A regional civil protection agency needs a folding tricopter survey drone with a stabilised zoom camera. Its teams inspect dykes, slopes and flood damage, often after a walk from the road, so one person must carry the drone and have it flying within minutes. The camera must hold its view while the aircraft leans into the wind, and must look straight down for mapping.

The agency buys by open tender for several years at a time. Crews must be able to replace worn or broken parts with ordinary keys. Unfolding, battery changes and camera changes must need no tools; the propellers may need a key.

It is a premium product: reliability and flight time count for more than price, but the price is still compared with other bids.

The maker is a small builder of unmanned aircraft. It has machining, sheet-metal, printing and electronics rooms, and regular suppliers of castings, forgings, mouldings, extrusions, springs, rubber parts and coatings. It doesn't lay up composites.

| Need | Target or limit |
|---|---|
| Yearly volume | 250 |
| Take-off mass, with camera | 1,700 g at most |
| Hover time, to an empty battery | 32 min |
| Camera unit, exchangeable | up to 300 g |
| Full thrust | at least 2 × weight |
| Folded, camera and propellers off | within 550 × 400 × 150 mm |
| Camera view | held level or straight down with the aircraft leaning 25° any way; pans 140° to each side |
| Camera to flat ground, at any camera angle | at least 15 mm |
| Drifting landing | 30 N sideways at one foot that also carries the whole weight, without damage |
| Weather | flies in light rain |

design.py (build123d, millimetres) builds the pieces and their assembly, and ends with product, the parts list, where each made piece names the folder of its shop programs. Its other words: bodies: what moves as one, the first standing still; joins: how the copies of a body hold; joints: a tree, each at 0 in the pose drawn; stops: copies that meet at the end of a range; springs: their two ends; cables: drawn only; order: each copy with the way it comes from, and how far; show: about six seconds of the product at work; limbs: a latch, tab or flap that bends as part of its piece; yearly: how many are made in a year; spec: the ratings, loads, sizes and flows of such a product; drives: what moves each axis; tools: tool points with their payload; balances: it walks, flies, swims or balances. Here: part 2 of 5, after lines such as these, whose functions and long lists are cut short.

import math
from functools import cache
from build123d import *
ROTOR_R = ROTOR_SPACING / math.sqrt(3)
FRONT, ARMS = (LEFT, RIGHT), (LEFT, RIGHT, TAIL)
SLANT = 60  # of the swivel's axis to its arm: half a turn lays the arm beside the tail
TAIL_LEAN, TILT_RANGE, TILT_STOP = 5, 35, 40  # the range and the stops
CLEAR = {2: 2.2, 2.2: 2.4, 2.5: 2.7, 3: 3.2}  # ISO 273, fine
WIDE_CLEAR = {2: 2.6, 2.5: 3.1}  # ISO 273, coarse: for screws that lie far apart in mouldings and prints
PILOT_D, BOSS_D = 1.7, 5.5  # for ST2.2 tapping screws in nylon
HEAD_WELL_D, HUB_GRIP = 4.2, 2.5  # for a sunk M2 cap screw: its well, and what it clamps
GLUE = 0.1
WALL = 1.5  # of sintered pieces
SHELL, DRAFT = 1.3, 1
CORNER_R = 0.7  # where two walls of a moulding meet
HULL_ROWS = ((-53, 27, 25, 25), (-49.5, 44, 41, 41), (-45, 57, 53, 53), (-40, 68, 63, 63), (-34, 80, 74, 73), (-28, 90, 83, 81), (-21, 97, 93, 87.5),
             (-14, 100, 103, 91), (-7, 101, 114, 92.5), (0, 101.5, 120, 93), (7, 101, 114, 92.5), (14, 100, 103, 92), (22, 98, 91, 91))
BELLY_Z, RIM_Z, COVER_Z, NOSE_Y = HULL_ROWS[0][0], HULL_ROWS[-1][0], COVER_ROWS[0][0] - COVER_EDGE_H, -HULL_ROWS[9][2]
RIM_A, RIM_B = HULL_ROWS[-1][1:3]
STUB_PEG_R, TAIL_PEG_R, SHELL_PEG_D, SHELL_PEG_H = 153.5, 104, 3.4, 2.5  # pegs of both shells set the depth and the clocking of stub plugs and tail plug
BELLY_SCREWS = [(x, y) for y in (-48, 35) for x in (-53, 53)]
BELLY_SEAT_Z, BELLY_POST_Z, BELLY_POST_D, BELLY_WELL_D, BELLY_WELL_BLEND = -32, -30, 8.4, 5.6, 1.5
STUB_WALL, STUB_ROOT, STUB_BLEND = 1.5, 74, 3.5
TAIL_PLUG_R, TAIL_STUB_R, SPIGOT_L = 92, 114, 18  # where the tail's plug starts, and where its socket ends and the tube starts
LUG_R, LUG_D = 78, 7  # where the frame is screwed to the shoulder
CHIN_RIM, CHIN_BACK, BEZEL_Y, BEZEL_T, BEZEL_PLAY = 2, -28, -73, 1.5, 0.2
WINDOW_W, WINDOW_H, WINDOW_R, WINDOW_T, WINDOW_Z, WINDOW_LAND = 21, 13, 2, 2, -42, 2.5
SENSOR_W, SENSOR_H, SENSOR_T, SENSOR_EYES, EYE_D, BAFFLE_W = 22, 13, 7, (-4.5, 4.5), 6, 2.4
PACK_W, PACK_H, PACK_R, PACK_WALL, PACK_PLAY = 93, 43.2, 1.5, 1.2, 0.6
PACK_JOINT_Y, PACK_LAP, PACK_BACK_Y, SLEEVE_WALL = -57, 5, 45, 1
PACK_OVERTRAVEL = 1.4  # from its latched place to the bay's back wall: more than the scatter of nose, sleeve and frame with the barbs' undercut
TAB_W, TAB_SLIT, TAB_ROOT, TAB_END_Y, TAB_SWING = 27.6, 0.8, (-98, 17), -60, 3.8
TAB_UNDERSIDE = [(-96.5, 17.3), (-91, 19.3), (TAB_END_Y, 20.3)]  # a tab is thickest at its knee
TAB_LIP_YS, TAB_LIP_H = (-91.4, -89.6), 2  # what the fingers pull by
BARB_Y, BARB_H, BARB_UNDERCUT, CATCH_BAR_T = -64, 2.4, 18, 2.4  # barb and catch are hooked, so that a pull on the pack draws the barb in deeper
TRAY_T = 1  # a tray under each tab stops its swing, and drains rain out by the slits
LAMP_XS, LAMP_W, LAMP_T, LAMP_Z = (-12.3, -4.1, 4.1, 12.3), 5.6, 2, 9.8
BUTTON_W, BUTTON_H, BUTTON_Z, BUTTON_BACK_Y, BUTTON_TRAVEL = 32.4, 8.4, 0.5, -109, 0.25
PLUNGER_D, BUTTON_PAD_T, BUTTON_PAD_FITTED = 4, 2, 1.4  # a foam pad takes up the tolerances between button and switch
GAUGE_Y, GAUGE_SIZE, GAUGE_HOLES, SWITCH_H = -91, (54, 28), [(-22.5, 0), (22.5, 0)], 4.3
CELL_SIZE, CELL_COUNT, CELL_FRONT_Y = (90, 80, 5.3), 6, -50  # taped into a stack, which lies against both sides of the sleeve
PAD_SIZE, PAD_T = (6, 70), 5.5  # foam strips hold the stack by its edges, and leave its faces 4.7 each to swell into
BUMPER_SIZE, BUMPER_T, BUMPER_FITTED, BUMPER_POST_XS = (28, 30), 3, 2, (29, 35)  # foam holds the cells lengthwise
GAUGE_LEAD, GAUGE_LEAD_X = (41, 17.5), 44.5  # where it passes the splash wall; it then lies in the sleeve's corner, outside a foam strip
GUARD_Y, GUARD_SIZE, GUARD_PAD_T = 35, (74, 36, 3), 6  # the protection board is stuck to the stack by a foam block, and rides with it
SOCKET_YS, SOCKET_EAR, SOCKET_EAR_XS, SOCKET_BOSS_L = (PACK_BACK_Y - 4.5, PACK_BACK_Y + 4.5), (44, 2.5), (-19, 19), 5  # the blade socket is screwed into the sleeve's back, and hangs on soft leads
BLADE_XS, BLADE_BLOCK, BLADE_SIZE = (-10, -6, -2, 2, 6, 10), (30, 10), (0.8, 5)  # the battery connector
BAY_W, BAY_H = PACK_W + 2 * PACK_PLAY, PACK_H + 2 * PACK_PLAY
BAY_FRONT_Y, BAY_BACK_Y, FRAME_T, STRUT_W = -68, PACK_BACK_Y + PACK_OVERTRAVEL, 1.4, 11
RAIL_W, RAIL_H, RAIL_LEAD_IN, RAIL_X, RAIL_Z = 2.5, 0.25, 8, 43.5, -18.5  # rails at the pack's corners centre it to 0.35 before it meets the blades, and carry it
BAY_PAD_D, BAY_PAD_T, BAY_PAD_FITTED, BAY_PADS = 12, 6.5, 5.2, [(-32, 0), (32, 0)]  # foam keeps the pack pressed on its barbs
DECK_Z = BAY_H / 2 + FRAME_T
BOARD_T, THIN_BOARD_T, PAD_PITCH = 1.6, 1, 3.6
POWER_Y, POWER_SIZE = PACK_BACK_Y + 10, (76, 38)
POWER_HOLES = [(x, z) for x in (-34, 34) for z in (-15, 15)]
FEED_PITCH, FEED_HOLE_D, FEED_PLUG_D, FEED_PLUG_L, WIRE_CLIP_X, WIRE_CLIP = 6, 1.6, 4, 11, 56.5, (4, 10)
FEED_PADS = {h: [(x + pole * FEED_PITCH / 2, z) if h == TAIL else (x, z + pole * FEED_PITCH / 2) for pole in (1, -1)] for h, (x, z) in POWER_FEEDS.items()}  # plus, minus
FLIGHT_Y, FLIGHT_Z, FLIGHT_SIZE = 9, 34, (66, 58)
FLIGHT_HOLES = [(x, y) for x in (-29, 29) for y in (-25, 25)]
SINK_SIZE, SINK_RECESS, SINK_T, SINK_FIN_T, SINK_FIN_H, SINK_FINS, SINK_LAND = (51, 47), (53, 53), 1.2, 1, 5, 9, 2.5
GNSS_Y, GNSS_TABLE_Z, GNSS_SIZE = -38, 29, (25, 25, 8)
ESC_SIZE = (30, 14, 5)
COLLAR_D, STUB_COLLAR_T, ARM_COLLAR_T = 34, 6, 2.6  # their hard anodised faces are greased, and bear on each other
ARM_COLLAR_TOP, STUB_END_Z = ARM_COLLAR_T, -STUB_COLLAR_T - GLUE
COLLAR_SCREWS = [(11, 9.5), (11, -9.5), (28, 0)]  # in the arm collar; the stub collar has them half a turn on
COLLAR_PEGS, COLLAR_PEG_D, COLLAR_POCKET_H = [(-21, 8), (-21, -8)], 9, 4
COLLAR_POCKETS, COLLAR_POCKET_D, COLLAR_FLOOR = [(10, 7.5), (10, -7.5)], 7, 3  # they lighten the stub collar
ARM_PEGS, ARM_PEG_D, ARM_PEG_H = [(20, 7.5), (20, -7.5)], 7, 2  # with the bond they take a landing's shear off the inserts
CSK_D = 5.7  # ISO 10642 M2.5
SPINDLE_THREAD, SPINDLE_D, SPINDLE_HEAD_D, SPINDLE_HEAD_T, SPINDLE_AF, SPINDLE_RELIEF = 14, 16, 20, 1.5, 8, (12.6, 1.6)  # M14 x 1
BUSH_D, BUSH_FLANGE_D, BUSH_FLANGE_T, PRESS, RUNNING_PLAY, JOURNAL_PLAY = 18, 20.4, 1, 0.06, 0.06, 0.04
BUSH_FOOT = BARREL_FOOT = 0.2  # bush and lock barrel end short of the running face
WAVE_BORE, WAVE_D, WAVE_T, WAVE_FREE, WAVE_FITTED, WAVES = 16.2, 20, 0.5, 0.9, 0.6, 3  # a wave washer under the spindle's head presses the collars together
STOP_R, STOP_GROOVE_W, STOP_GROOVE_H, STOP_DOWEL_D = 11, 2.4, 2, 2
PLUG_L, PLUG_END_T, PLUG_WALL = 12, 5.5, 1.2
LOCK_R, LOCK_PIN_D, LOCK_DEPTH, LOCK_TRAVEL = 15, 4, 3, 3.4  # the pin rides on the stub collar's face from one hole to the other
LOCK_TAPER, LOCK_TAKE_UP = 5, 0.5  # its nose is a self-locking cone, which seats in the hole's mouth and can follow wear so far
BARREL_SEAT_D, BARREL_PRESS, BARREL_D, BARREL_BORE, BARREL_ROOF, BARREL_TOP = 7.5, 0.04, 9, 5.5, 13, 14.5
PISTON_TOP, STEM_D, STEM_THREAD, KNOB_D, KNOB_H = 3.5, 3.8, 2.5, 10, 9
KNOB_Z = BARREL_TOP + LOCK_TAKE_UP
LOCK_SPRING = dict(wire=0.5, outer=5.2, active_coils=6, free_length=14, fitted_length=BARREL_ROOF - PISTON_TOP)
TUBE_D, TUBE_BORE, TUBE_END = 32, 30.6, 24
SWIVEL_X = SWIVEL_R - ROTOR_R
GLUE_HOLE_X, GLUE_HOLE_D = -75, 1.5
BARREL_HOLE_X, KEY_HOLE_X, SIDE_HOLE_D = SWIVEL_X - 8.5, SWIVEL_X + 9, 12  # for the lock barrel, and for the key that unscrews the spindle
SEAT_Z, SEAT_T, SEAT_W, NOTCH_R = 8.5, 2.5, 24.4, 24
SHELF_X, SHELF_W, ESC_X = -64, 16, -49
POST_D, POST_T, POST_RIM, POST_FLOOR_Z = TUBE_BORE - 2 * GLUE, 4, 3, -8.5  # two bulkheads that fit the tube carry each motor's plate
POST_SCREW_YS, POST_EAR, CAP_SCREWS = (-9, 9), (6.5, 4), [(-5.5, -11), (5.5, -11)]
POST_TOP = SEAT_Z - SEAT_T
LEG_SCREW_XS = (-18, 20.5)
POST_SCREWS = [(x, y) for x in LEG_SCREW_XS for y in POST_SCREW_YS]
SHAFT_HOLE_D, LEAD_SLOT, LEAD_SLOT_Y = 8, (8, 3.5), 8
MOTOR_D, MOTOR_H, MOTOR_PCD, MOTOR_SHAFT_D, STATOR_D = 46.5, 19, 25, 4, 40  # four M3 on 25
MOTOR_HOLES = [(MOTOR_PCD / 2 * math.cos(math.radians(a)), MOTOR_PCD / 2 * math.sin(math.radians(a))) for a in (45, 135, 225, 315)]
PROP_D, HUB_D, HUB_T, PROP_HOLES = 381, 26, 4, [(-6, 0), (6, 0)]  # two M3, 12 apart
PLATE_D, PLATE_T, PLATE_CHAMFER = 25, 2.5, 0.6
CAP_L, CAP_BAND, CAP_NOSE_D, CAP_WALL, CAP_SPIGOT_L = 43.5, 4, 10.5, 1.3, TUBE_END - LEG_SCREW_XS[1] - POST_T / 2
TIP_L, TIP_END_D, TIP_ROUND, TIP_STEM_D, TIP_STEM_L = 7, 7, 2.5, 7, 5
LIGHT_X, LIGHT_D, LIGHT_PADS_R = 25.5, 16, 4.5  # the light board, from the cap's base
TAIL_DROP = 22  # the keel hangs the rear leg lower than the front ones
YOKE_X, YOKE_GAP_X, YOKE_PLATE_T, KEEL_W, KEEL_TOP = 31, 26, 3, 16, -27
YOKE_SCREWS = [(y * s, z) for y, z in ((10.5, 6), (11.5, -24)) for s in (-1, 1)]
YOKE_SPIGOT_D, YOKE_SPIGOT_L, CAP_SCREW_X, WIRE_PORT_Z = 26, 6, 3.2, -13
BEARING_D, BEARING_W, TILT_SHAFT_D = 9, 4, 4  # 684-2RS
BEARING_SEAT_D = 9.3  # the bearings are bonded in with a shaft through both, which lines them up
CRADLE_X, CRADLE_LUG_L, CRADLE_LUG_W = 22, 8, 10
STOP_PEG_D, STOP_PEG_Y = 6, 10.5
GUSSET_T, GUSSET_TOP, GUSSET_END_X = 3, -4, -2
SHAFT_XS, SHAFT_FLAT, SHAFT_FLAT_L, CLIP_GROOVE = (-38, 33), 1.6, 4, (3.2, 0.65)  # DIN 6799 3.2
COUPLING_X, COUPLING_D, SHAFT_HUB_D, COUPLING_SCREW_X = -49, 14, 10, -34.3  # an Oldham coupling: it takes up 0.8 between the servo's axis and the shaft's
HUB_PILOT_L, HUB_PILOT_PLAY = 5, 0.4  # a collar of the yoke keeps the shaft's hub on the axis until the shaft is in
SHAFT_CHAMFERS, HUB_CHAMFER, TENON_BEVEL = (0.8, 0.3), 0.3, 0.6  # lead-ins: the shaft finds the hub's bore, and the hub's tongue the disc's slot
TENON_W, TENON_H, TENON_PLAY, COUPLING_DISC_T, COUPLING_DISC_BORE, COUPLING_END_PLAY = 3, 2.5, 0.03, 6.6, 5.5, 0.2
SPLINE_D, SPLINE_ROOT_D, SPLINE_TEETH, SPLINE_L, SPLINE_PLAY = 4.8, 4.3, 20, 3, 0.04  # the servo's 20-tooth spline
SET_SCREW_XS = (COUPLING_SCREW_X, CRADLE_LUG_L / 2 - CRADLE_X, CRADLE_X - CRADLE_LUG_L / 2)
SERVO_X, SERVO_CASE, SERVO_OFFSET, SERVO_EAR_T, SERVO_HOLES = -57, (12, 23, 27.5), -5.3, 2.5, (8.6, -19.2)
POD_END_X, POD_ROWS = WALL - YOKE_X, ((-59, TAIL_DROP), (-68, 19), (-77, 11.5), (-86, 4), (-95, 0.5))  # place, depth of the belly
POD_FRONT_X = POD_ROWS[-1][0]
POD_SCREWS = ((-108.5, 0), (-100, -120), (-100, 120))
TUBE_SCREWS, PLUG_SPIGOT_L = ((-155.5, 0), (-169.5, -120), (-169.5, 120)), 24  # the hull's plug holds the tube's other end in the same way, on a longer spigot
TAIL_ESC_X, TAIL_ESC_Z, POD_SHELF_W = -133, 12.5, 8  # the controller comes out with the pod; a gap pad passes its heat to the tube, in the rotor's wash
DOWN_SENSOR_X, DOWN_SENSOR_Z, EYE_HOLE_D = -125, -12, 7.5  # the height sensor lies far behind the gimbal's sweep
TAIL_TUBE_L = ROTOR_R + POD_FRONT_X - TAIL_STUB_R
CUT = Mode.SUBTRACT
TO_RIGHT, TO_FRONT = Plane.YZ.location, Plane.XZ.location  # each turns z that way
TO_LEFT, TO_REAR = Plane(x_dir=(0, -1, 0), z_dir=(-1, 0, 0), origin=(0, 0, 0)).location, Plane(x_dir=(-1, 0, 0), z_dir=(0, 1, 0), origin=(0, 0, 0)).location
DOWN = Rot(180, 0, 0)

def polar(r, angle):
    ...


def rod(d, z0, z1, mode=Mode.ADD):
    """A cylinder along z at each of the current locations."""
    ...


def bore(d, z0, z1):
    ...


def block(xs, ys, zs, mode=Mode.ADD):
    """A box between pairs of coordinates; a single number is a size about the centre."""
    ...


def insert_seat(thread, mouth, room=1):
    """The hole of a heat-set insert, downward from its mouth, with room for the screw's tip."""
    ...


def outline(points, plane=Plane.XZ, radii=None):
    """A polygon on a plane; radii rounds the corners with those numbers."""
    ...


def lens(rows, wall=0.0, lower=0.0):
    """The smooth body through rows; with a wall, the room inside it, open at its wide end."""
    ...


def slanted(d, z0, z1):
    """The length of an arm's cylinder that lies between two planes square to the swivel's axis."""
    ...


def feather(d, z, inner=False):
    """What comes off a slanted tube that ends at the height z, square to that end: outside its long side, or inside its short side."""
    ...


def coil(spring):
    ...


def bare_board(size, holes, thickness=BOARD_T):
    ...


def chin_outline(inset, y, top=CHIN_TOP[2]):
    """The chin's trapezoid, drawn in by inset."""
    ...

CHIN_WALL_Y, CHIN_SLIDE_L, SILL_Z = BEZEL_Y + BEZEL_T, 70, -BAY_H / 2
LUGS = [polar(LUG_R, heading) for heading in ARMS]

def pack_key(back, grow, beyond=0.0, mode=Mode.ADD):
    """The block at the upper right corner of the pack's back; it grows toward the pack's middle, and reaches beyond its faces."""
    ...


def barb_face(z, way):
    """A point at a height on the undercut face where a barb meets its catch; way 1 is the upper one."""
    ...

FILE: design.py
def make_frame():
    side, back, posts_x = BAY_W / 2 + FRAME_T, BAY_BACK_Y + FRAME_T, abs(BELLY_SCREWS[0][0])
    with BuildPart() as frame:
        block(2 * side, (BAY_FRONT_Y, back), 2 * DECK_Z)
        for heading in ARMS:  # struts to the shoulder, over the stubs
            with Locations(Rot(0, 0, heading)):
                block((40, LUG_R), STRUT_W, (BAY_H / 2, DECK_Z + 1))
            with Locations(polar(LUG_R, heading)):
                rod(STRUT_W, BAY_H / 2, DECK_Z + 1)
        for x, y in BELLY_SCREWS:
            with Locations((x, y)):
                rod(LUG_D, BELLY_POST_Z, -BAY_H / 2 + 2)
                block((0, math.copysign(posts_x - BAY_W / 2, -x)), 3, (BELLY_POST_Z + 4.5, -8))
        block(BAY_W, (BAY_FRONT_Y, BAY_BACK_Y), BAY_H, CUT)

        with BuildSketch(Plane.YZ):  # lightening windows
            with Locations((-26, 1), (12, 1)):
                RectangleRounded(32, 29, 5)
            with Locations((-57, 1)):
                RectangleRounded(11, 29, 5)
        extrude(amount=side, both=True, mode=CUT)
        with BuildSketch(Plane.XY.offset(-DECK_Z)):
            with Locations((0, -10)), GridLocations(38, 47, 2, 2):
                RectangleRounded(32, 41, 6)
        extrude(amount=FRAME_T, mode=CUT)
        with BuildSketch(Plane.XY.offset(BAY_H / 2)):
            with Locations((0, FLIGHT_Y - 2)):
                RectangleRounded(46, 50, 6)
                RectangleRounded(70, 32, 6)
            with Locations((-25, -45), (25, -45)):
                RectangleRounded(19, 26, 5)
        extrude(amount=FRAME_T, mode=CUT)
        with BuildSketch(Plane.XZ.offset(-back)):
            with Locations((0, -14), (0, 14)):
                RectangleRounded(54, 8, 3)
        extrude(amount=FRAME_T, mode=CUT)
        block(SOCKET_EAR[0] + 2, (BAY_BACK_Y, back), BLADE_BLOCK[1] + 2, CUT)
        chamfer([e for e in frame.edges().group_by(Axis.Y)[0] if abs(e.center().X) < side - 1 and abs(e.center().Z) < DECK_Z - 1], 0.5)

        for way in (-1, 1):
            crest, clear = DECK_Z + CATCH_BAR_T, TAB_END_Y + PACK_OVERTRAVEL + 1
            block(TAB_W + 14, (BAY_FRONT_Y, BARB_Y), (way * DECK_Z, way * crest))  # a catch for the battery's barb, with its stiffening bar
            extrude(outline([barb_face(PACK_H / 2, way), (clear, way * PACK_H / 2), (clear, way * crest), barb_face(crest, way)], Plane.YZ), amount=TAB_W / 2 + 1, both=True, mode=CUT)
            with Locations((way * WIRE_CLIP_X, BELLY_SCREWS[-1][1])):  # an arm's two feeds are pushed in by the slit
                block((way * (BAY_W / 2 - WIRE_CLIP_X), way * (WIRE_CLIP[0] / 2 + FRAME_T)), 3, 16)
                block(WIRE_CLIP[0], 3, WIRE_CLIP[1], CUT)
                block(1.6, 3, (0, 8), CUT)
            rail = lambda wall: [(BAY_FRONT_Y + 1, way * wall), (BAY_FRONT_Y + RAIL_LEAD_IN, way * (wall - RAIL_H)), (BAY_BACK_Y, way * (wall - RAIL_H)), (BAY_BACK_Y, way * wall)]
            for hand in (-1, 1):
                extrude(outline(rail(BAY_H / 2), Plane.YZ.offset(hand * RAIL_X)), amount=RAIL_W / 2, both=True)
            extrude(outline([point[::-1] for point in rail(BAY_W / 2)], Plane.XY.offset(RAIL_Z)), amount=RAIL_W / 2, both=True)
        with Locations(TO_REAR), Locations(*BAY_PADS):
            rod(BAY_PAD_D + 1 + 2 * FRAME_T, BAY_BACK_Y, PACK_BACK_Y + BAY_PAD_FITTED + FRAME_T)
            bore(BAY_PAD_D + 1, BAY_BACK_Y, PACK_BACK_Y + BAY_PAD_FITTED)
        pack_key(BAY_BACK_Y, -PACK_PLAY, 2 * PACK_PLAY)
        with Locations((0, GNSS_Y)):  # table of the satellite receiver
            block(GNSS_SIZE[0], GNSS_SIZE[1], (DECK_Z, GNSS_TABLE_Z))
            block(GNSS_SIZE[0] - 2 * FRAME_T, GNSS_SIZE[1] - 2 * FRAME_T, (BAY_H / 2, GNSS_TABLE_Z - FRAME_T), CUT)
        with Locations((0, FLIGHT_Y)):
            with Locations(*FLIGHT_HOLES):
                rod(BOSS_D, DECK_Z, FLIGHT_Z)
                bore(PILOT_D, FLIGHT_Z - 7, FLIGHT_Z)
        with Locations(TO_REAR), Locations(*POWER_HOLES):
            rod(BOSS_D, back, POWER_Y)
            bore(PILOT_D, POWER_Y - 7, POWER_Y)
        with Locations(*LUGS):
            bore(WIDE_CLEAR[2.5], BAY_H / 2, DECK_Z + 1)
        with Locations(*[Pos(x, y, BELLY_POST_Z) * DOWN for x, y in BELLY_SCREWS]):
            insert_seat(2.5, 0, 3)
    return frame.part


def bay_pad_outline():
    with BuildSketch() as pad:
        Circle(BAY_PAD_D / 2)
    return pad.sketch


def make_bay_pad():
    with BuildPart() as pad:
        extrude(bay_pad_outline(), amount=BAY_PAD_T)
    return pad.part


def spreader_section():
    """Across the fins: the radio lies on the line z = 0, and the fins hang under it."""
    half, pitch = SINK_SIZE[0] / 2, (SINK_SIZE[0] - SINK_FIN_T) / (SINK_FINS - 1)
    root, tip = -SINK_T, -SINK_T - SINK_FIN_H
    comb = [(k * pitch - half + x, z) for k in range(SINK_FINS) for x, z in ((0, root), (0, tip), (SINK_FIN_T, tip), (SINK_FIN_T, root))]
    return [(-half, 0), *comb[1:-1], (half, 0)]


def make_heat_spreader():
    with BuildPart() as spreader:
        extrude(outline(spreader_section()), amount=SINK_SIZE[1] / 2, both=True)
    return spreader.part


def make_bezel():
    face = Plane.XZ.offset(-BEZEL_Y).shift_origin((0, BEZEL_Y, WINDOW_Z))
    with BuildPart() as bezel:
        extrude(chin_outline(CHIN_RIM + BEZEL_PLAY, CHIN_WALL_Y), amount=BEZEL_T)
        add(lens(HULL_ROWS, lower=BEZEL_PLAY), mode=CUT)
        fillet(bezel.edges().filter_by(lambda edge: edge.length < 2 * BEZEL_T and edge.center().Z > WINDOW_Z), CORNER_R)  # it clears the recess's round corners
        chamfer(bezel.faces().filter_by(Plane.XZ).sort_by(Axis.Y)[-1].edges(), CORNER_R - BEZEL_PLAY)
        with BuildSketch(face):  # a rim round the window's top and sides
            with Locations((0, 1)):
                RectangleRounded(WINDOW_W + 3.4, WINDOW_H + 2, WINDOW_R + 1)
            RectangleRounded(WINDOW_W + 2 * GLUE, WINDOW_H + 2 * GLUE, WINDOW_R, mode=CUT)
            with Locations((0, -WINDOW_H / 2)):
                Rectangle(2 * WINDOW_W, 2 * WINDOW_R + 2, mode=CUT)
        extrude(amount=WINDOW_T)
        with BuildSketch(face):  # a light-tight tunnel for each of the sensor's eyes
            with Locations(*[(x, 0) for x in SENSOR_EYES]):
                Circle(EYE_D / 2 + 0.2)
        extrude(amount=-BEZEL_T, mode=CUT)
        with Locations((0, 0, WINDOW_Z)):
            block(BAFFLE_W, (CHIN_WALL_Y, CHIN_WALL_Y + WALL - GLUE), WINDOW_H - 2 * WINDOW_LAND - 0.4)
        add(lens(HULL_ROWS, lower=BEZEL_PLAY), mode=CUT)
    return bezel.part


def window_outline():
    with BuildSketch() as pane:
        RectangleRounded(WINDOW_W, WINDOW_H, WINDOW_R)
    return pane.sketch


def make_window():  # clear, with a pale mirror coat that passes the sensor's infrared
    with BuildPart() as window:
        extrude(window_outline(), amount=WINDOW_T)
    return window.part


def make_power_board():
    with BuildPart() as board:
        add(bare_board(POWER_SIZE, POWER_HOLES))
        with BuildSketch():
            with Locations(*[(x, 0) for x in BLADE_XS]):
                SlotOverall(BLADE_SIZE[1], BLADE_SIZE[0] + 0.3, rotation=90)
            with Locations(*[pad for pads in FEED_PADS.values() for pad in pads]):
                Circle(FEED_HOLE_D / 2)
        extrude(amount=BOARD_T, mode=CUT)
    return board.part


def make_flight_board():
    return bare_board(FLIGHT_SIZE, FLIGHT_HOLES)


# ================================================================ battery
def pack_section(inset, y):
    with BuildSketch(Plane.XZ.offset(-y)) as section:
        RectangleRounded(PACK_W - 2 * inset, PACK_H - 2 * inset, max(PACK_R - inset, 0.3))
    return section.sketch


def make_battery_nose():
    top, reach, lap, tray = PACK_H / 2, PACK_JOINT_Y - NOSE_Y + 5, SLEEVE_WALL + GLUE, TAB_W / 2 + TAB_SLIT
    with BuildPart() as room:
        extrude(pack_section(PACK_WALL, PACK_JOINT_Y - 2), amount=reach)
        add(lens(HULL_ROWS, SHELL), mode=Mode.INTERSECT)
        block(BUTTON_W + 4, (NOSE_Y, BUTTON_BACK_Y), (BUTTON_Z - BUTTON_H / 2 - 1.6, BUTTON_Z + BUTTON_H / 2 + 1.6), CUT)  # the button's guide
        block(BUTTON_W + 2, (NOSE_Y, -104), (LAMP_Z - 2.4, LAMP_Z + 2.4), CUT)  # the light pipe's guide
        with Locations(TO_FRONT), Locations(*GAUGE_HOLES):
            bore(BOSS_D, -GAUGE_Y, -NOSE_Y)
    with BuildPart() as trays:
        for way in (-1, 1):
            block(2 * (tray + TRAY_T), (NOSE_Y, TAB_END_Y + TAB_SLIT + TRAY_T), (way * (TAB_ROOT[1] - TRAY_T), way * (top - 0.5)))
            block(2 * tray, (NOSE_Y, TAB_END_Y + TAB_SLIT), (way * TAB_ROOT[1], way * top), CUT)
        add(lens(HULL_ROWS, SHELL / 2), mode=Mode.INTERSECT)
    with BuildPart() as stiffener:  # under the upper tab
        extrude(outline([*TAB_UNDERSIDE, (TAB_END_Y, top - 0.5), (NOSE_Y, top - 0.5), (NOSE_Y, TAB_UNDERSIDE[0][1])], Plane.YZ), amount=TAB_W / 2, both=True)
        add(lens(HULL_ROWS, SHELL / 2), mode=Mode.INTERSECT)
    with BuildPart() as nose:
        extrude(pack_section(0, PACK_JOINT_Y), amount=reach)
        add(lens(HULL_ROWS), mode=Mode.INTERSECT)
        extrude(pack_section(lap, PACK_JOINT_Y), amount=-PACK_LAP)
        add(room.part, mode=CUT)
        extrude(pack_section(lap + 1, PACK_JOINT_Y + PACK_LAP), amount=PACK_LAP + 3, mode=CUT)
        add(trays.part)
        for way in (-1, 1):  # the pinch tabs with their barbs and lips
            zs = (way * TAB_ROOT[1], way * top)
            add(mirror(stiffener.part, Plane.XY, mode=Mode.PRIVATE) if way < 0 else stiffener.part)
            for x in (-TAB_W / 2 - TAB_SLIT, TAB_W / 2):
                block((x, x + TAB_SLIT), (NOSE_Y, TAB_END_Y + TAB_SLIT), zs, CUT)
            block(TAB_W, (TAB_END_Y, TAB_END_Y + TAB_SLIT), zs, CUT)
            extrude(outline([barb_face(top, way), barb_face(top + BARB_H, way), (BARB_Y + 0.3, way * (top + BARB_H)), (TAB_END_Y, way * top)], Plane.YZ), amount=TAB_W / 2, both=True)
            front, back = TAB_LIP_YS
            lip = [(front - 0.6, way * (top - 0.6)), (front + 0.4, way * (top + TAB_LIP_H)), (back, way * (top + TAB_LIP_H)), (back, way * (top - 0.6))]
            extrude(outline(lip, Plane.YZ, {1: 0.6, 2: 0.4}), amount=TAB_W / 2, both=True)
            block(tuple(way * x for x in BUMPER_POST_XS), (PACK_JOINT_Y + 2, CELL_FRONT_Y - BUMPER_FITTED), PACK_H - 2 * lap - 1)  # a post for the cells to bear on
        with Locations((-BUMPER_POST_XS[0], PACK_JOINT_Y - 4), (BUMPER_POST_XS[0], PACK_JOINT_Y - 4)):  # drains
            bore(2, -top, PACK_WALL - top)
        with BuildSketch(Plane.XZ.offset(-BUTTON_BACK_Y)):
            with Locations((0, BUTTON_Z)):
                RectangleRounded(BUTTON_W + 0.5, BUTTON_H + 0.5, 1.2)
        extrude(amount=15, mode=CUT)
        with Locations(*[(x, 0, LAMP_Z) for x in LAMP_XS]):
            block(LAMP_W + 2 * GLUE, (NOSE_Y, -100), LAMP_T + 2 * GLUE, CUT)
        with Locations(TO_FRONT), Locations(*GAUGE_HOLES):
            bore(PILOT_D, -GAUGE_Y, 7 - GAUGE_Y)
    return nose.part


PAD_X = (CELL_SIZE[0] - PAD_SIZE[0] - 3) / 2


def make_battery_sleeve():
    with BuildPart() as sleeve:
        extrude(pack_section(0, PACK_BACK_Y), amount=PACK_BACK_Y - PACK_JOINT_Y)
        chamfer(sleeve.edges().group_by(Axis.Y)[-1], 0.6)
        extrude(pack_section(SLEEVE_WALL, PACK_BACK_Y - PACK_WALL), amount=PACK_BACK_Y - PACK_JOINT_Y, mode=CUT)
        for way in (-1, 1):  # the protection board slides on these seats
            block((way * (GUARD_SIZE[0] / 2 - 3), way * (GUARD_SIZE[0] / 2 - 1.5)), (GUARD_Y + GUARD_SIZE[2], PACK_BACK_Y - PACK_WALL), GUARD_SIZE[1] - 4)
        with Locations(TO_REAR), Locations(*[(x, 0) for x in SOCKET_EAR_XS]):
            rod(BOSS_D, PACK_BACK_Y - SOCKET_BOSS_L, PACK_BACK_Y)
            bore(PILOT_D, PACK_BACK_Y - SOCKET_BOSS_L + 0.8, PACK_BACK_Y)  # blind: no steel comes near the cells' tabs
        block(BLADE_BLOCK[0] + 0.5, (GUARD_Y, PACK_BACK_Y), BLADE_BLOCK[1] + 0.5, CUT)
        pack_key(PACK_BACK_Y, PACK_WALL + 0.2, -0.8)
        pack_key(PACK_BACK_Y, 0.2, mode=CUT)
    return sleeve.part


def make_battery_button():
    flange = BUTTON_BACK_Y + 1.2
    with BuildPart() as button:
        with BuildSketch(Plane.XZ.offset(-BUTTON_BACK_Y)):
            RectangleRounded(BUTTON_W, BUTTON_H, 1)
        extrude(amount=BUTTON_BACK_Y - NOSE_Y - 3.2)
        with BuildSketch(Plane.XY):  # a lens-shaped ridge for the finger
            with BuildLine():
                ThreePointArc((-BUTTON_W / 2 + 0.5, NOSE_Y + 3.4), (0, NOSE_Y), (BUTTON_W / 2 - 0.5, NOSE_Y + 3.4))
                Line((BUTTON_W / 2 - 0.5, NOSE_Y + 3.4), (-BUTTON_W / 2 + 0.5, NOSE_Y + 3.4))
            make_face()
        revolve(axis=Axis((0, NOSE_Y + 3.4, 0), (1, 0, 0)))
        block(BUTTON_W + 3, (BUTTON_BACK_Y, flange), BUTTON_H + 2)
        with Locations(TO_FRONT):
            rod(PLUNGER_D, SWITCH_H + BUTTON_PAD_FITTED - GAUGE_Y, -flange)
    return button.part


def button_pad_outline():
    with BuildSketch() as pad:
        Circle(PLUNGER_D / 2)
    return pad.sketch


def make_button_pad():
    with BuildPart() as pad:
        extrude(button_pad_outline(), amount=BUTTON_PAD_T)
    return pad.part


def light_pipe_outline():
    """Four fingers on a bar; each ends in the battery's face."""
    back, face = GAUGE_Y - 2, lambda x: -111.2 * math.sqrt(1 - (x / RIM_A) ** 2)
    with BuildSketch() as comb:
        with Locations((0, -104)):
            Rectangle(LAMP_XS[-1] - LAMP_XS[0] + LAMP_W, 2, align=(Align.CENTER, Align.MIN))
        for x in LAMP_XS:
            with Locations((x, back)):
                Rectangle(LAMP_W, back - round(face(x), 1), align=(Align.CENTER, Align.MAX))
    return comb.sketch


def make_light_pipe():
    with BuildPart() as pipe:
        extrude(light_pipe_outline(), amount=LAMP_T)
    return pipe.part


def make_gauge_board():
    return bare_board(GAUGE_SIZE, GAUGE_HOLES)


def cell_pad_outline():
    with BuildSketch() as pad:
        RectangleRounded(*PAD_SIZE, 1)
    return pad.sketch


def make_cell_pad():
    with BuildPart() as pad:
        extrude(cell_pad_outline(), amount=PAD_T)
    return pad.part


def cell_bumper_outline():
    with BuildSketch() as bumper:
        RectangleRounded(*BUMPER_SIZE, 2)
    return bumper.sketch


def make_cell_bumper():
    with BuildPart() as bumper:
        extrude(cell_bumper_outline(), amount=GUARD_PAD_T)
    return bumper.part

def splash_wall_outline():
    """It shuts the sleeve against the nose, and cushions the cells' front ends."""
    with BuildSketch() as wall:
        RectangleRounded(PACK_W - 2 * SLEEVE_WALL, PACK_H - 2 * SLEEVE_WALL, PACK_R - SLEEVE_WALL)
        with Locations(GAUGE_LEAD):
            SlotOverall(4.5, 2.2, mode=CUT)
    return wall.sketch


def make_splash_wall():
    with BuildPart() as wall:
        extrude(splash_wall_outline(), amount=BUMPER_T)
    return wall.part


# ================================================================ swivels
def stop_groove():
    """Half a turn for the stop dowel, on the collar's outer side; the lock pin's cone draws the dowel up to either end."""
    with BuildSketch() as groove:
        short = math.degrees((STOP_GROOVE_W - STOP_DOWEL_D) / 2 / STOP_R)
        SlotArc(CenterArc((0, 0), STOP_R, short - 90, 180 - 2 * short, mode=Mode.PRIVATE), STOP_GROOVE_W)
    return groove.sketch


def make_stub_collar():
    with BuildPart() as collar:
        add(slanted(COLLAR_D, -STUB_COLLAR_T, 0))
        bore(SPINDLE_THREAD, -STUB_COLLAR_T, 0)
        with Locations(*[(-x, y) for x, y in COLLAR_SCREWS]):
            CounterSinkHole(CLEAR[2.5] / 2, CSK_D / 2 + 0.1, STUB_COLLAR_T, 90)
        with Locations((-LOCK_R, 0), (LOCK_R, 0)):  # open and folded
            bore(LOCK_PIN_D, -LOCK_DEPTH - 0.5, 0)
        extrude(stop_groove(), amount=-STOP_GROOVE_H, mode=CUT)
        with Locations(*COLLAR_PEGS):
            bore(COLLAR_PEG_D, -STUB_COLLAR_T, COLLAR_POCKET_H - STUB_COLLAR_T)
        with Locations(*COLLAR_POCKETS):
            bore(COLLAR_POCKET_D, -STUB_COLLAR_T, -COLLAR_FLOOR)
    return collar.part


def make_arm_collar():
    with BuildPart() as collar:
        add(slanted(COLLAR_D, 0, ARM_COLLAR_TOP))
        bore(BUSH_D, 0, ARM_COLLAR_TOP)
        with Locations(DOWN), Locations(*COLLAR_SCREWS):
            CounterSinkHole(CLEAR[2.5] / 2, CSK_D / 2 + 0.1, ARM_COLLAR_T, 90)
        with Locations((-LOCK_R, 0)):
            bore(BARREL_SEAT_D, 0, ARM_COLLAR_TOP)
        with Locations((0, -STOP_R), (0, STOP_R)):  # the dowel takes the upper one, on either arm
            bore(STOP_DOWEL_D, 0, ARM_COLLAR_TOP)
        with Locations(*ARM_PEGS):
            bore(ARM_PEG_D, 0, ARM_COLLAR_TOP)
    return collar.part


def make_arm_plug():
    end = ARM_COLLAR_TOP + PLUG_L
    with BuildPart() as plug:
        add(slanted(TUBE_BORE - 2 * GLUE, ARM_COLLAR_TOP, end))
        add(slanted(TUBE_BORE - 2 * (GLUE + PLUG_WALL), ARM_COLLAR_TOP + PLUG_END_T, end + 1), mode=CUT)
        add(feather(TUBE_BORE - 2 * GLUE, end), mode=CUT)
        bore(BUSH_FLANGE_D + 1, ARM_COLLAR_TOP, end)
        block((-COLLAR_D, -LOCK_R), COLLAR_D, (0, end), CUT)
        block((-LOCK_R, 0), BARREL_D + 1, (0, end), CUT)
        with Locations(*ARM_PEGS):
            rod(ARM_PEG_D - 2 * GLUE, ARM_COLLAR_TOP - ARM_PEG_H, ARM_COLLAR_TOP)
        with Locations(Pos(0, 0, ARM_COLLAR_TOP) * DOWN), Locations(*COLLAR_SCREWS):
            insert_seat(2.5, 0, 2)
    return plug.part


def make_swivel_bush():
    with BuildPart() as bush:
        rod(BUSH_D + PRESS, BUSH_FOOT, ARM_COLLAR_TOP)
        chamfer(bush.edges().group_by(Axis.Z)[0], 0.3)
        rod(BUSH_FLANGE_D, ARM_COLLAR_TOP, ARM_COLLAR_TOP + BUSH_FLANGE_T)
        bore(SPINDLE_D, 0, ARM_COLLAR_TOP + BUSH_FLANGE_T)
    return bush.part


SPINDLE_NECK = ARM_COLLAR_TOP + BUSH_FLANGE_T + WAVE_FITTED
SPINDLE_TIP = 0.2 - STUB_COLLAR_T
SPINDLE_JOURNAL_D = SPINDLE_D - JOURNAL_PLAY - PRESS  # the bush closes in when it is pressed


def make_swivel_spindle():
    with BuildPart() as spindle:
        rod(SPINDLE_THREAD, SPINDLE_TIP, -SPINDLE_RELIEF[1])
        rod(SPINDLE_RELIEF[0], -SPINDLE_RELIEF[1], 0)
        rod(SPINDLE_JOURNAL_D, 0, SPINDLE_NECK)
        rod(SPINDLE_HEAD_D, SPINDLE_NECK, SPINDLE_NECK + SPINDLE_HEAD_T)
        chamfer(spindle.edges().group_by(Axis.Z)[0], 0.6)
        with BuildSketch():  # for the key, and then for the wires
            RegularPolygon(SPINDLE_AF / 2, 6, major_radius=False)
        extrude(amount=10, both=True, mode=CUT)
    return spindle.part


def make_lock_barrel():
    with BuildPart() as barrel:
        rod(BARREL_SEAT_D + BARREL_PRESS, BARREL_FOOT, ARM_COLLAR_TOP)
        rod(BARREL_D, ARM_COLLAR_TOP, BARREL_TOP)
        chamfer(barrel.edges().group_by(Axis.Z)[0] + barrel.edges().group_by(Axis.Z)[-1], 0.3)
        bore(BARREL_BORE, 0, BARREL_ROOF)
        bore(CLEAR[STEM_THREAD], BARREL_ROOF, BARREL_TOP)
    return barrel.part


NOSE_R, NOSE_ROOT_R = (LOCK_PIN_D / 2 + z * math.tan(math.radians(LOCK_TAPER)) for z in (0.3 - LOCK_DEPTH, LOCK_TAKE_UP))
PISTON_R = (BARREL_BORE - RUNNING_PLAY) / 2
LOCK_PIN_PROFILE = [(NOSE_R - 0.3, -LOCK_DEPTH), (NOSE_R, 0.3 - LOCK_DEPTH), (NOSE_ROOT_R, LOCK_TAKE_UP), (PISTON_R, LOCK_TAKE_UP), (PISTON_R, PISTON_TOP),
                    (STEM_D / 2, PISTON_TOP), (STEM_D / 2, BARREL_ROOF - LOCK_TRAVEL), (STEM_THREAD / 2, BARREL_ROOF - LOCK_TRAVEL),
                    (STEM_THREAD / 2, KNOB_Z + 3.7), (STEM_THREAD / 2 - 0.3, KNOB_Z + 4)]


def make_lock_pin():
    with BuildPart() as pin:
        revolve(outline([(0, LOCK_PIN_PROFILE[0][1]), *LOCK_PIN_PROFILE, (0, LOCK_PIN_PROFILE[-1][1])]), Axis.Z)
    return pin.part


KNOB_PROFILE = [(2.5, 0), (2.5, KNOB_H - 4.5), (KNOB_D / 2, KNOB_H - 2), (KNOB_D / 2, KNOB_H - 0.5), (KNOB_D / 2 - 0.5, KNOB_H)]


def make_lock_knob():
    with BuildPart() as knob:
        revolve(outline([(0, 0), *KNOB_PROFILE, (0, KNOB_H)]), Axis.Z)
        bore(STEM_THREAD, 0, KNOB_H)
    return knob.part


def make_lock_spring():
    return coil(LOCK_SPRING)


# ================================================================ front arms
TUBE_MITRE_X = SWIVEL_X + ARM_COLLAR_TOP / math.cos(math.radians(SLANT))


def make_right_arm_tube():
    with BuildPart() as tube:
        with Locations(TO_RIGHT):
            rod(TUBE_D, SWIVEL_X - 2 * TUBE_D, TUBE_END)
            bore(TUBE_BORE, SWIVEL_X - 2 * TUBE_D, TUBE_END)
        split(bisect_by=Plane((TUBE_MITRE_X, 0, 0), z_dir=polar(1, SLANT)))
        with BuildSketch(Plane.XY.offset(SEAT_Z)):  # the motor's notch
            Circle(NOTCH_R)
            Rectangle(TUBE_END, 2 * NOTCH_R, align=(Align.MIN, Align.CENTER))
        extrude(amount=TUBE_D, mode=CUT)
        with Locations(*[(x, 0) for x in LEG_SCREW_XS]), Locations(DOWN, TO_REAR):
            bore(CLEAR[2.5], 0, TUBE_D)
        with Locations(*[Pos(x, 0) * TO_REAR for x in (BARREL_HOLE_X, KEY_HOLE_X)]):
            bore(SIDE_HOLE_D, 0, TUBE_D)
        with Locations(Pos(GLUE_HOLE_X, 0) * TO_FRONT):
            bore(GLUE_HOLE_D, 0, TUBE_D)
    return tube.part


def make_left_arm_tube():
    return mirror(make_right_arm_tube(), Plane.XZ)


def motor_seat_holes():
    """What a motor needs in its seat: four M3 on 25, room for the shaft's clip, a slot for its leads."""
    with BuildSketch() as holes:
        Circle(SHAFT_HOLE_D / 2)
        with Locations(*MOTOR_HOLES):
            Circle(CLEAR[3] / 2)
        with Locations((0, LEAD_SLOT_Y)):
            SlotOverall(*LEAD_SLOT)
    return holes.sketch


def mount_outline():
    neck, end = -NOTCH_R - 2, TUBE_END - 0.2
    half = [(SHELF_X, SHELF_W / 2), (neck - 6, SHELF_W / 2), (neck + 4, SEAT_W / 2), (end, SEAT_W / 2)]
    with BuildSketch() as plate:
        add(outline([*[(x, -y) for x, y in half], *half[::-1]], Plane.XY, dict.fromkeys((0, 3, 4, 7), 2) | dict.fromkeys((1, 2, 5, 6), 8)))
        add(motor_seat_holes(), mode=CUT)
    return plate.sketch


def make_motor_mount():
    with BuildPart() as mount:
        extrude(mount_outline(), amount=SEAT_T)
        with Locations(*[(x, y, SEAT_T) for x, y in POST_SCREWS]):
            CounterSinkHole(CLEAR[2.5] / 2, CSK_D / 2, SEAT_T, 90)
    return mount.part


def post_outline():
    """A U that lies in the tube's bore, with an ear at each end; the leads pass through it."""
    with BuildSketch() as window:
        Circle(POST_D / 2 - POST_RIM)
        with Locations((0, POST_FLOOR_Z)):
            Rectangle(POST_D, POST_TOP - POST_EAR[1] - POST_FLOOR_Z, align=(Align.CENTER, Align.MIN), mode=Mode.INTERSECT)
        Rectangle(2 * POST_EAR[0], POST_D, align=(Align.CENTER, Align.MIN))
        fillet(window.vertices().filter_by_position(Axis.Y, POST_FLOOR_Z - 1, POST_TOP), 1)
    with BuildSketch() as bulkhead:
        Circle(POST_D / 2)
        with Locations((0, POST_TOP)):
            Rectangle(POST_D, POST_D, align=(Align.CENTER, Align.MIN), mode=CUT)
        add(window.sketch, mode=CUT)
    return bulkhead.sketch


def make_mount_post():
    with BuildPart() as post:
        extrude(post_outline(), amount=POST_T / 2, both=True)
        with Locations(*[Pos(x, 0) * TO_REAR for x in POST_SCREW_YS], TO_FRONT, TO_RIGHT):  # M2.5 for the plate, the leg and the tube's side
            bore(2.5, 0, POST_D)
        with Locations(*CAP_SCREWS):
            bore(CLEAR[2.2], -POST_T, POST_T)
    return post.part


def make_propeller_plate():
    with BuildPart() as plate:
        rod(PLATE_D, 0, PLATE_T)
        chamfer(plate.edges().group_by(Axis.Z)[-1], PLATE_CHAMFER)
        bore(MOTOR_SHAFT_D + 0.1, 0, PLATE_T)
        with Locations(*PROP_HOLES):
            bore(CLEAR[3], 0, PLATE_T)
    return plate.part


def cap_cone(socket_d, socket_l):
    """An end cap along x from its base, with the seats of the light board and the tip."""
    radius = lambda x: TUBE_D / 2 + (CAP_NOSE_D - TUBE_D) / 2 * (x - CAP_BAND) / (CAP_L - CAP_BAND)
    room, neck = lambda x: radius(x) - CAP_WALL, CAP_L - TIP_STEM_L - 1
    return outline([(0, socket_d / 2), (0, TUBE_D / 2), (CAP_BAND, TUBE_D / 2), (CAP_L, radius(CAP_L)), (CAP_L, TIP_STEM_D / 2 + GLUE), (neck, TIP_STEM_D / 2 + GLUE), (neck - 1, room(neck - 1)),
                    (LIGHT_X + 7, room(LIGHT_X + 7)), (LIGHT_X + THIN_BOARD_T, LIGHT_D / 2 - 0.9), (LIGHT_X + THIN_BOARD_T, LIGHT_D / 2 + 0.15), (LIGHT_X, LIGHT_D / 2 + 0.15),
                    (LIGHT_X - 1, room(LIGHT_X - 1)), (socket_l + 1, min(room(socket_l + 1), socket_d / 2)), (socket_l, socket_d / 2)], Plane.XY)


def make_end_cap():
    spigot_d = TUBE_BORE - 0.3
    with BuildPart() as spigot:  # it lies under the motor mount, against the outer bulkhead
        with Locations(TO_RIGHT):
            rod(spigot_d, -CAP_SPIGOT_L, 0)
            chamfer(spigot.edges().group_by(Axis.X)[0], 0.4)
            bore(spigot_d - 2 * WALL, -CAP_SPIGOT_L, 0)
        block((-CAP_SPIGOT_L, 0), TUBE_D, (POST_TOP - 0.3, TUBE_D), CUT)
    with BuildPart() as cap:
        revolve(cap_cone(spigot_d - 2 * WALL, 3), Axis.X)
        with BuildSketch(Plane.YZ):  # shuts the cap behind the motor
            Circle(spigot_d / 2 - 1)
            with Locations((0, SEAT_Z)):
                Rectangle(TUBE_D, TUBE_D, align=(Align.CENTER, Align.MAX), mode=CUT)
        extrude(amount=CAP_WALL)
        add(spigot.part)
        with Locations(TO_RIGHT), Locations(*CAP_SCREWS):
            rod(BOSS_D - 0.7, -CAP_SPIGOT_L, 6)
            bore(PILOT_D, -CAP_SPIGOT_L, 5)
    return cap.part


def make_light_tip():
    with BuildPart() as tip:
        revolve(outline([(0, -TIP_STEM_L), (TIP_STEM_D / 2, -TIP_STEM_L), (TIP_STEM_D / 2, 0), (CAP_NOSE_D / 2, 0), (TIP_END_D / 2, TIP_L), (0, TIP_L)], radii={4: TIP_ROUND}), Axis.Z)
    return tip.part


def make_light_board():
    with BuildPart() as board:
        rod(LIGHT_D, 0, THIN_BOARD_T)
    return board.part


# ================================================================ tail
# Rows: place along the tube, angle from straight down, diameter.
TAIL_TUBE_HOLES = [*[(TAIL_TUBE_L + x - POD_FRONT_X, angle, CLEAR[2.5]) for x, angle in TUBE_SCREWS + POD_SCREWS],
                   *[(TAIL_TUBE_L + DOWN_SENSOR_X + x - POD_FRONT_X, 0, EYE_HOLE_D) for x in SENSOR_EYES]]
AT_POD_SCREWS, AT_TUBE_SCREWS = [[Pos(x, 0) * Rot(180 + angle, 0, 0) for x, angle in rows] for rows in (POD_SCREWS, TUBE_SCREWS)]  # z points outward
POD_INSERT_R = TUBE_BORE / 2 - 0.3


def make_tail_plug():
    """It is bonded into the hull's socket, and the tail tube is screwed onto its spigot."""
    start, face = TAIL_PLUG_R - ROTOR_R, TAIL_STUB_R - ROTOR_R
    with BuildPart() as plug:
        with Locations(TO_RIGHT):
            rod(TUBE_D, start, face)
            rod(TUBE_BORE - 2 * GLUE, face, face + PLUG_SPIGOT_L)
        chamfer(plug.edges().group_by(Axis.X)[-1], 0.6)
        with Locations(TO_RIGHT):
            bore(TUBE_BORE - 2 * STUB_WALL, start, face + PLUG_SPIGOT_L)
        with Locations(*AT_TUBE_SCREWS):
            rod(LUG_D, POD_INSERT_R - 5.5, POD_INSERT_R - 0.5)
            insert_seat(2.5, POD_INSERT_R, 2)
            bore(3.5, POD_INSERT_R, TUBE_D)
        with Locations(*[Pos(TAIL_PEG_R - ROTOR_R, 0) * Rot(turn, 0, 0) for turn in (0, 180)]):  # for the shells' pegs
            bore(SHELL_PEG_D + 2 * GLUE, 0, TUBE_D)
    return plug.part


def make_tail_tube():
    with BuildPart() as tube:
        rod(TUBE_D, 0, TAIL_TUBE_L)
        bore(TUBE_BORE, 0, TAIL_TUBE_L)
        for z, angle, d in TAIL_TUBE_HOLES:
            with Locations(Pos(0, 0, z) * Rot(0, 0, angle) * TO_FRONT):
                bore(d, 0, TUBE_D)
    return tube.part


def pod_section(x, drop, inset=0.0):
    """The tube's circle, drawn down into a belly."""
    with BuildSketch(Plane.YZ.offset(x)) as section:
        with Locations((0, -drop / 2)):
            SlotCenterToCenter(drop, TUBE_D - 2 * inset, rotation=90)
    return section.sketch


def make_tail_pod():
    spigot_end, flare = POD_FRONT_X - SPIGOT_L, POD_ROWS[0][0]
    with BuildPart() as tray:  # of the height sensor
        with Locations(TO_RIGHT):
            rod(TUBE_BORE - 2 * GLUE, DOWN_SENSOR_X - SENSOR_W / 2 - 1, spigot_end + 3)
        chamfer(tray.edges().group_by(Axis.X)[0], 0.6)
        block(2 * ROTOR_R, SENSOR_H + 1, (-TUBE_D, DOWN_SENSOR_Z), Mode.INTERSECT)
        with Locations(*[(DOWN_SENSOR_X + x, 0) for x in SENSOR_EYES]):
            bore(EYE_D + 0.4, -TUBE_D, 0)
    with BuildPart() as pod:
        extrude(pod_section(flare, TAIL_DROP), amount=POD_END_X - flare)
        loft([pod_section(x, drop) for x, drop in POD_ROWS])
        with Locations(TO_RIGHT):
            rod(TUBE_BORE - 2 * GLUE, spigot_end, POD_FRONT_X)
        chamfer(pod.edges().group_by(Axis.X)[0], 0.6)
        extrude(pod_section(flare, TAIL_DROP, WALL), amount=POD_END_X - flare, mode=CUT)
        loft([pod_section(x + 2 * (x == POD_FRONT_X), drop, WALL + 0.4 * (x != flare)) for x, drop in POD_ROWS], mode=CUT)
        with Locations(TO_RIGHT):
            bore(TUBE_BORE - 2 * STUB_WALL, spigot_end, POD_FRONT_X + 3)
        extrude(pod_section(SERVO_X, TAIL_DROP, WALL / 2), amount=-1.8)  # the servo's bulkhead
        with Locations(TO_RIGHT):
            with Locations(*[(0, z) for z in SERVO_HOLES]):
                rod(BOSS_D, SERVO_X - 8, SERVO_X)
                bore(PILOT_D, SERVO_X - 8, SERVO_X)
            with Locations((0, SERVO_OFFSET)):
                block(SERVO_CASE[0] + 0.5, SERVO_CASE[1] + 0.5, (SERVO_X - 9, SERVO_X), CUT)
            with Locations((-10.4, WIRE_PORT_Z), (10.4, WIRE_PORT_Z)):
                bore(6.4, SERVO_X - 3, SERVO_X)
            with Locations(*YOKE_SCREWS):
                rod(BOSS_D + 0.5, -YOKE_X - 9, -YOKE_X)
                bore(PILOT_D, -YOKE_X - 8, -YOKE_X)
        add(tray.part)
        with Locations(*AT_POD_SCREWS):
            rod(LUG_D, POD_INSERT_R - 5.5, POD_INSERT_R - 0.5)
            insert_seat(2.5, POD_INSERT_R, 2)
            bore(3.5, POD_INSERT_R, TUBE_D)
        shelf, tip = TAIL_ESC_Z - ESC_SIZE[2], TAIL_ESC_X - ESC_SIZE[0] / 2 + 5  # it carries the speed controller, and presses its pad on the tube
        block((spigot_end + 1, spigot_end + 7), SEAT_W + 1, (shelf - WALL, shelf))
        block((tip, spigot_end + 7), POD_SHELF_W, (shelf - WALL - 0.5, shelf))
        with Locations(Pos(COUPLING_SCREW_X, 0) * Rot(-TAIL_LEAN, 0, 0) * TO_REAR):  # key hole over the coupling's screw
            bore(3, 0, TUBE_D)
    return pod.part


def make_tail_yoke():
    plate = YOKE_PLATE_T - YOKE_X
    with BuildPart() as keel:
        extrude(pod_section(POD_END_X, TAIL_DROP), amount=YOKE_X - POD_END_X)
        block(2 * YOKE_X, KEEL_W, (-2 * TUBE_D, 0), Mode.INTERSECT)
        extrude(outline([(plate, TUBE_D), (plate, KEEL_TOP), (YOKE_GAP_X, KEEL_TOP), (YOKE_GAP_X, TUBE_D)], radii={1: 5, 2: 5}), amount=KEEL_W, both=True, mode=CUT)
    with BuildPart() as yoke:
        extrude(pod_section(POD_END_X, TAIL_DROP), amount=plate - POD_END_X)
        extrude(pod_section(POD_END_X, TAIL_DROP, WALL + 0.2), amount=-WALL)  # pilot in the pod
        add(keel.part)
        for way in (-1, 1):  # gussets carry the leg's moment up the plate
            side = [(plate, GUSSET_TOP), (plate + 3, GUSSET_TOP), (GUSSET_END_X, KEEL_TOP), (plate, KEEL_TOP)]
            extrude(outline(side, Plane.XZ.offset(way * (KEEL_W - GUSSET_T) / 2)), amount=GUSSET_T / 2, both=True)
        with Locations(TO_RIGHT):
            rod(BEARING_D + 5, -YOKE_X - HUB_PILOT_L, -YOKE_GAP_X)
            bore(SHAFT_HUB_D + 2 * HUB_PILOT_PLAY, -YOKE_X - HUB_PILOT_L, -YOKE_X)
            rod(TUBE_D, YOKE_GAP_X + 2, YOKE_X)
            rod(KEEL_W + 1, YOKE_GAP_X, YOKE_X)
            rod(YOKE_SPIGOT_D, YOKE_X, YOKE_X + YOKE_SPIGOT_L)
            chamfer(yoke.faces().sort_by(Axis.X)[-1].edges(), 0.5)
            bore(YOKE_SPIGOT_D - 3, YOKE_X, YOKE_X + YOKE_SPIGOT_L)
            with Locations((0, YOKE_SPIGOT_D / 2 - 3.5)):
                block(BOSS_D, 5.5, (YOKE_X, YOKE_X + YOKE_SPIGOT_L))
            for way in (-1, 1):
                bore(BEARING_SEAT_D, way * YOKE_X, way * (YOKE_X - BEARING_W))
                peg = Vector(way * STOP_PEG_Y, SEAT_Z - SEAT_T - STOP_PEG_D / 2).rotate(Axis.Z, -way * TILT_STOP)
                with Locations(peg):  # the cradle's stops
                    rod(STOP_PEG_D, plate, 2.2 - CRADLE_X)
            bore(BEARING_D - 1.6, -YOKE_X, YOKE_X)
            with Locations((0, WIRE_PORT_Z)):
                bore(7, -YOKE_X, -YOKE_GAP_X)
            with Locations((0, WIRE_PORT_Z + 4)):
                bore(3, YOKE_GAP_X, YOKE_X)
            with Locations(*YOKE_SCREWS):
                bore(CLEAR[2.2], -YOKE_X, plate)
            with Locations(*YOKE_SCREWS[:2]):  # for the driver
                bore(4.8, YOKE_GAP_X, YOKE_X + YOKE_SPIGOT_L)
        with Locations(Rot(-TAIL_LEAN, 0, 0)):  # a notch in the collar, for the hub's set screw
            block((-YOKE_X - HUB_PILOT_L, COUPLING_SCREW_X + 2), (0, BEARING_D), 4, CUT)
        with Locations((YOKE_X + CAP_SCREW_X, 0)):
            bore(PILOT_D, 6, TUBE_D)
        with Locations(*[Pos(x, 0, KEEL_INSERT_Z) * DOWN for x in LEG_SCREW_XS]):
            insert_seat(2.5, 0, 4.8)
            bore(3.5, 0, 1)
    return yoke.part


KEEL_INSERT_Z = 0.3 - TAIL_DROP - TUBE_D / 2
CAP_SCREW_Z = TUBE_D / 2 - 1.7


def make_tail_cap():
    with BuildPart() as cap:
        revolve(cap_cone(YOKE_SPIGOT_D + 0.3, YOKE_SPIGOT_L + 0.3), Axis.X)
        with Locations((CAP_SCREW_X, 0)):
            bore(CLEAR[2.2], 0, TUBE_D)
            bore(4.6, CAP_SCREW_Z, TUBE_D)
    return cap.part


def cradle_outline():
    with BuildSketch() as plate:
        RectangleRounded(2 * CRADLE_X, SEAT_W, 2)
        add(motor_seat_holes(), mode=CUT)
    return plate.sketch


def cradle_lugs():
    with BuildSketch() as lugs:
        with Locations(*[(x, 0) for x in SET_SCREW_XS[1:]]):
            RectangleRounded(CRADLE_LUG_L, CRADLE_LUG_W, 1)
    return lugs.sketch


def make_tilt_cradle():
    with BuildPart() as cradle:
        extrude(cradle_outline().moved(Pos(0, 0, SEAT_Z)), amount=-SEAT_T)
        extrude(cradle_lugs().moved(Pos(0, 0, -CRADLE_LUG_W / 2)), amount=CRADLE_LUG_W / 2 + SEAT_Z - SEAT_T)
        with Locations(TO_RIGHT):
            bore(TILT_SHAFT_D, -CRADLE_X, CRADLE_X)
        with Locations(*[Pos(x, 0) * TO_REAR for x in SET_SCREW_XS[1:]]):
            bore(3, 0, CRADLE_LUG_W / 2)
    return cradle.part


def make_tilt_shaft():
    with BuildPart() as shaft:
        with Locations(TO_RIGHT):
            rod(TILT_SHAFT_D, *SHAFT_XS)
            for end, size in zip((0, -1), SHAFT_CHAMFERS):
                chamfer(shaft.edges().filter_by(GeomType.CIRCLE).sort_by(Axis.X)[end], size)
            bore(TILT_SHAFT_D + 1, YOKE_X, YOKE_X + CLIP_GROOVE[1])
            rod(CLIP_GROOVE[0], YOKE_X, YOKE_X + CLIP_GROOVE[1])
        with Locations(*[(x, 0) for x in SET_SCREW_XS]):
            block(SHAFT_FLAT_L, (SHAFT_FLAT, TILT_SHAFT_D), TILT_SHAFT_D, CUT)
    return shaft.part


COUPLING_WEB_X, COUPLING_NOSE = COUPLING_X + SPLINE_L + 1, (5.5, 0.5)
COUPLING_DISC_X = COUPLING_WEB_X + COUPLING_END_PLAY
SHAFT_HUB_X, SHAFT_HUB_FLANGE = COUPLING_DISC_X + COUPLING_DISC_T + COUPLING_END_PLAY, 1.5


def spline_corners(play=0.0):
    return [polar(((SPLINE_ROOT_D if k % 2 else SPLINE_D) + play) / 2, k * 180 / SPLINE_TEETH) for k in range(2 * SPLINE_TEETH)]


def tenon(x0, x1):
    """Cuts a hub's end down to a tongue across y."""
    for way in (-1, 1):
        block((x0, x1), COUPLING_D, (way * (TENON_W - TENON_PLAY) / 2, way * COUPLING_D), CUT)


def make_servo_coupling():
    end = COUPLING_WEB_X + TENON_H
    with BuildPart() as coupling:
        with Locations(TO_RIGHT):
            rod(COUPLING_D, COUPLING_X, end)
            bore(CLEAR[2], COUPLING_X, COUPLING_WEB_X)
            bore(HEAD_WELL_D, COUPLING_WEB_X, end)
        tenon(COUPLING_WEB_X, end)
        extrude(outline(spline_corners(SPLINE_PLAY), Plane.YZ.offset(COUPLING_X)), amount=SPLINE_L, mode=CUT)
    return coupling.part


def make_coupling_disc():
    with BuildPart() as disc:
        rod(COUPLING_D, 0, COUPLING_DISC_T)
        bore(COUPLING_DISC_BORE, 0, COUPLING_DISC_T)
        block(COUPLING_D, TENON_W, (0, TENON_H), CUT)
        block(TENON_W, COUPLING_D, (COUPLING_DISC_T - TENON_H, COUPLING_DISC_T), CUT)
    return disc.part


def make_shaft_hub():
    end = SHAFT_HUB_X - TENON_H
    with BuildPart() as hub:
        with Locations(TO_RIGHT):
            rod(COUPLING_D, end, SHAFT_HUB_X + SHAFT_HUB_FLANGE)
            rod(SHAFT_HUB_D, SHAFT_HUB_X, -YOKE_X - COUPLING_NOSE[1])
            rod(COUPLING_NOSE[0], SHAFT_HUB_X, -YOKE_X)  # bears on the inner ring only
            bore(TILT_SHAFT_D, end, -YOKE_X)
        with Locations(Rot(90, 0, 0)):
            tenon(end, SHAFT_HUB_X)
        for way in (-1, 1):
            flank = way * (TENON_W - TENON_PLAY) / 2
            extrude(outline([(end, flank - way * TENON_BEVEL), (end + TENON_BEVEL, flank), (end, flank)], Plane.XY), amount=COUPLING_D, both=True, mode=CUT)
        chamfer(hub.faces().sort_by(Axis.X)[-1].inner_wires()[0].edges(), HUB_CHAMFER)
        with Locations(Pos(COUPLING_SCREW_X, 0) * TO_REAR):
            bore(3, 0, SHAFT_HUB_D)
    return hub.part
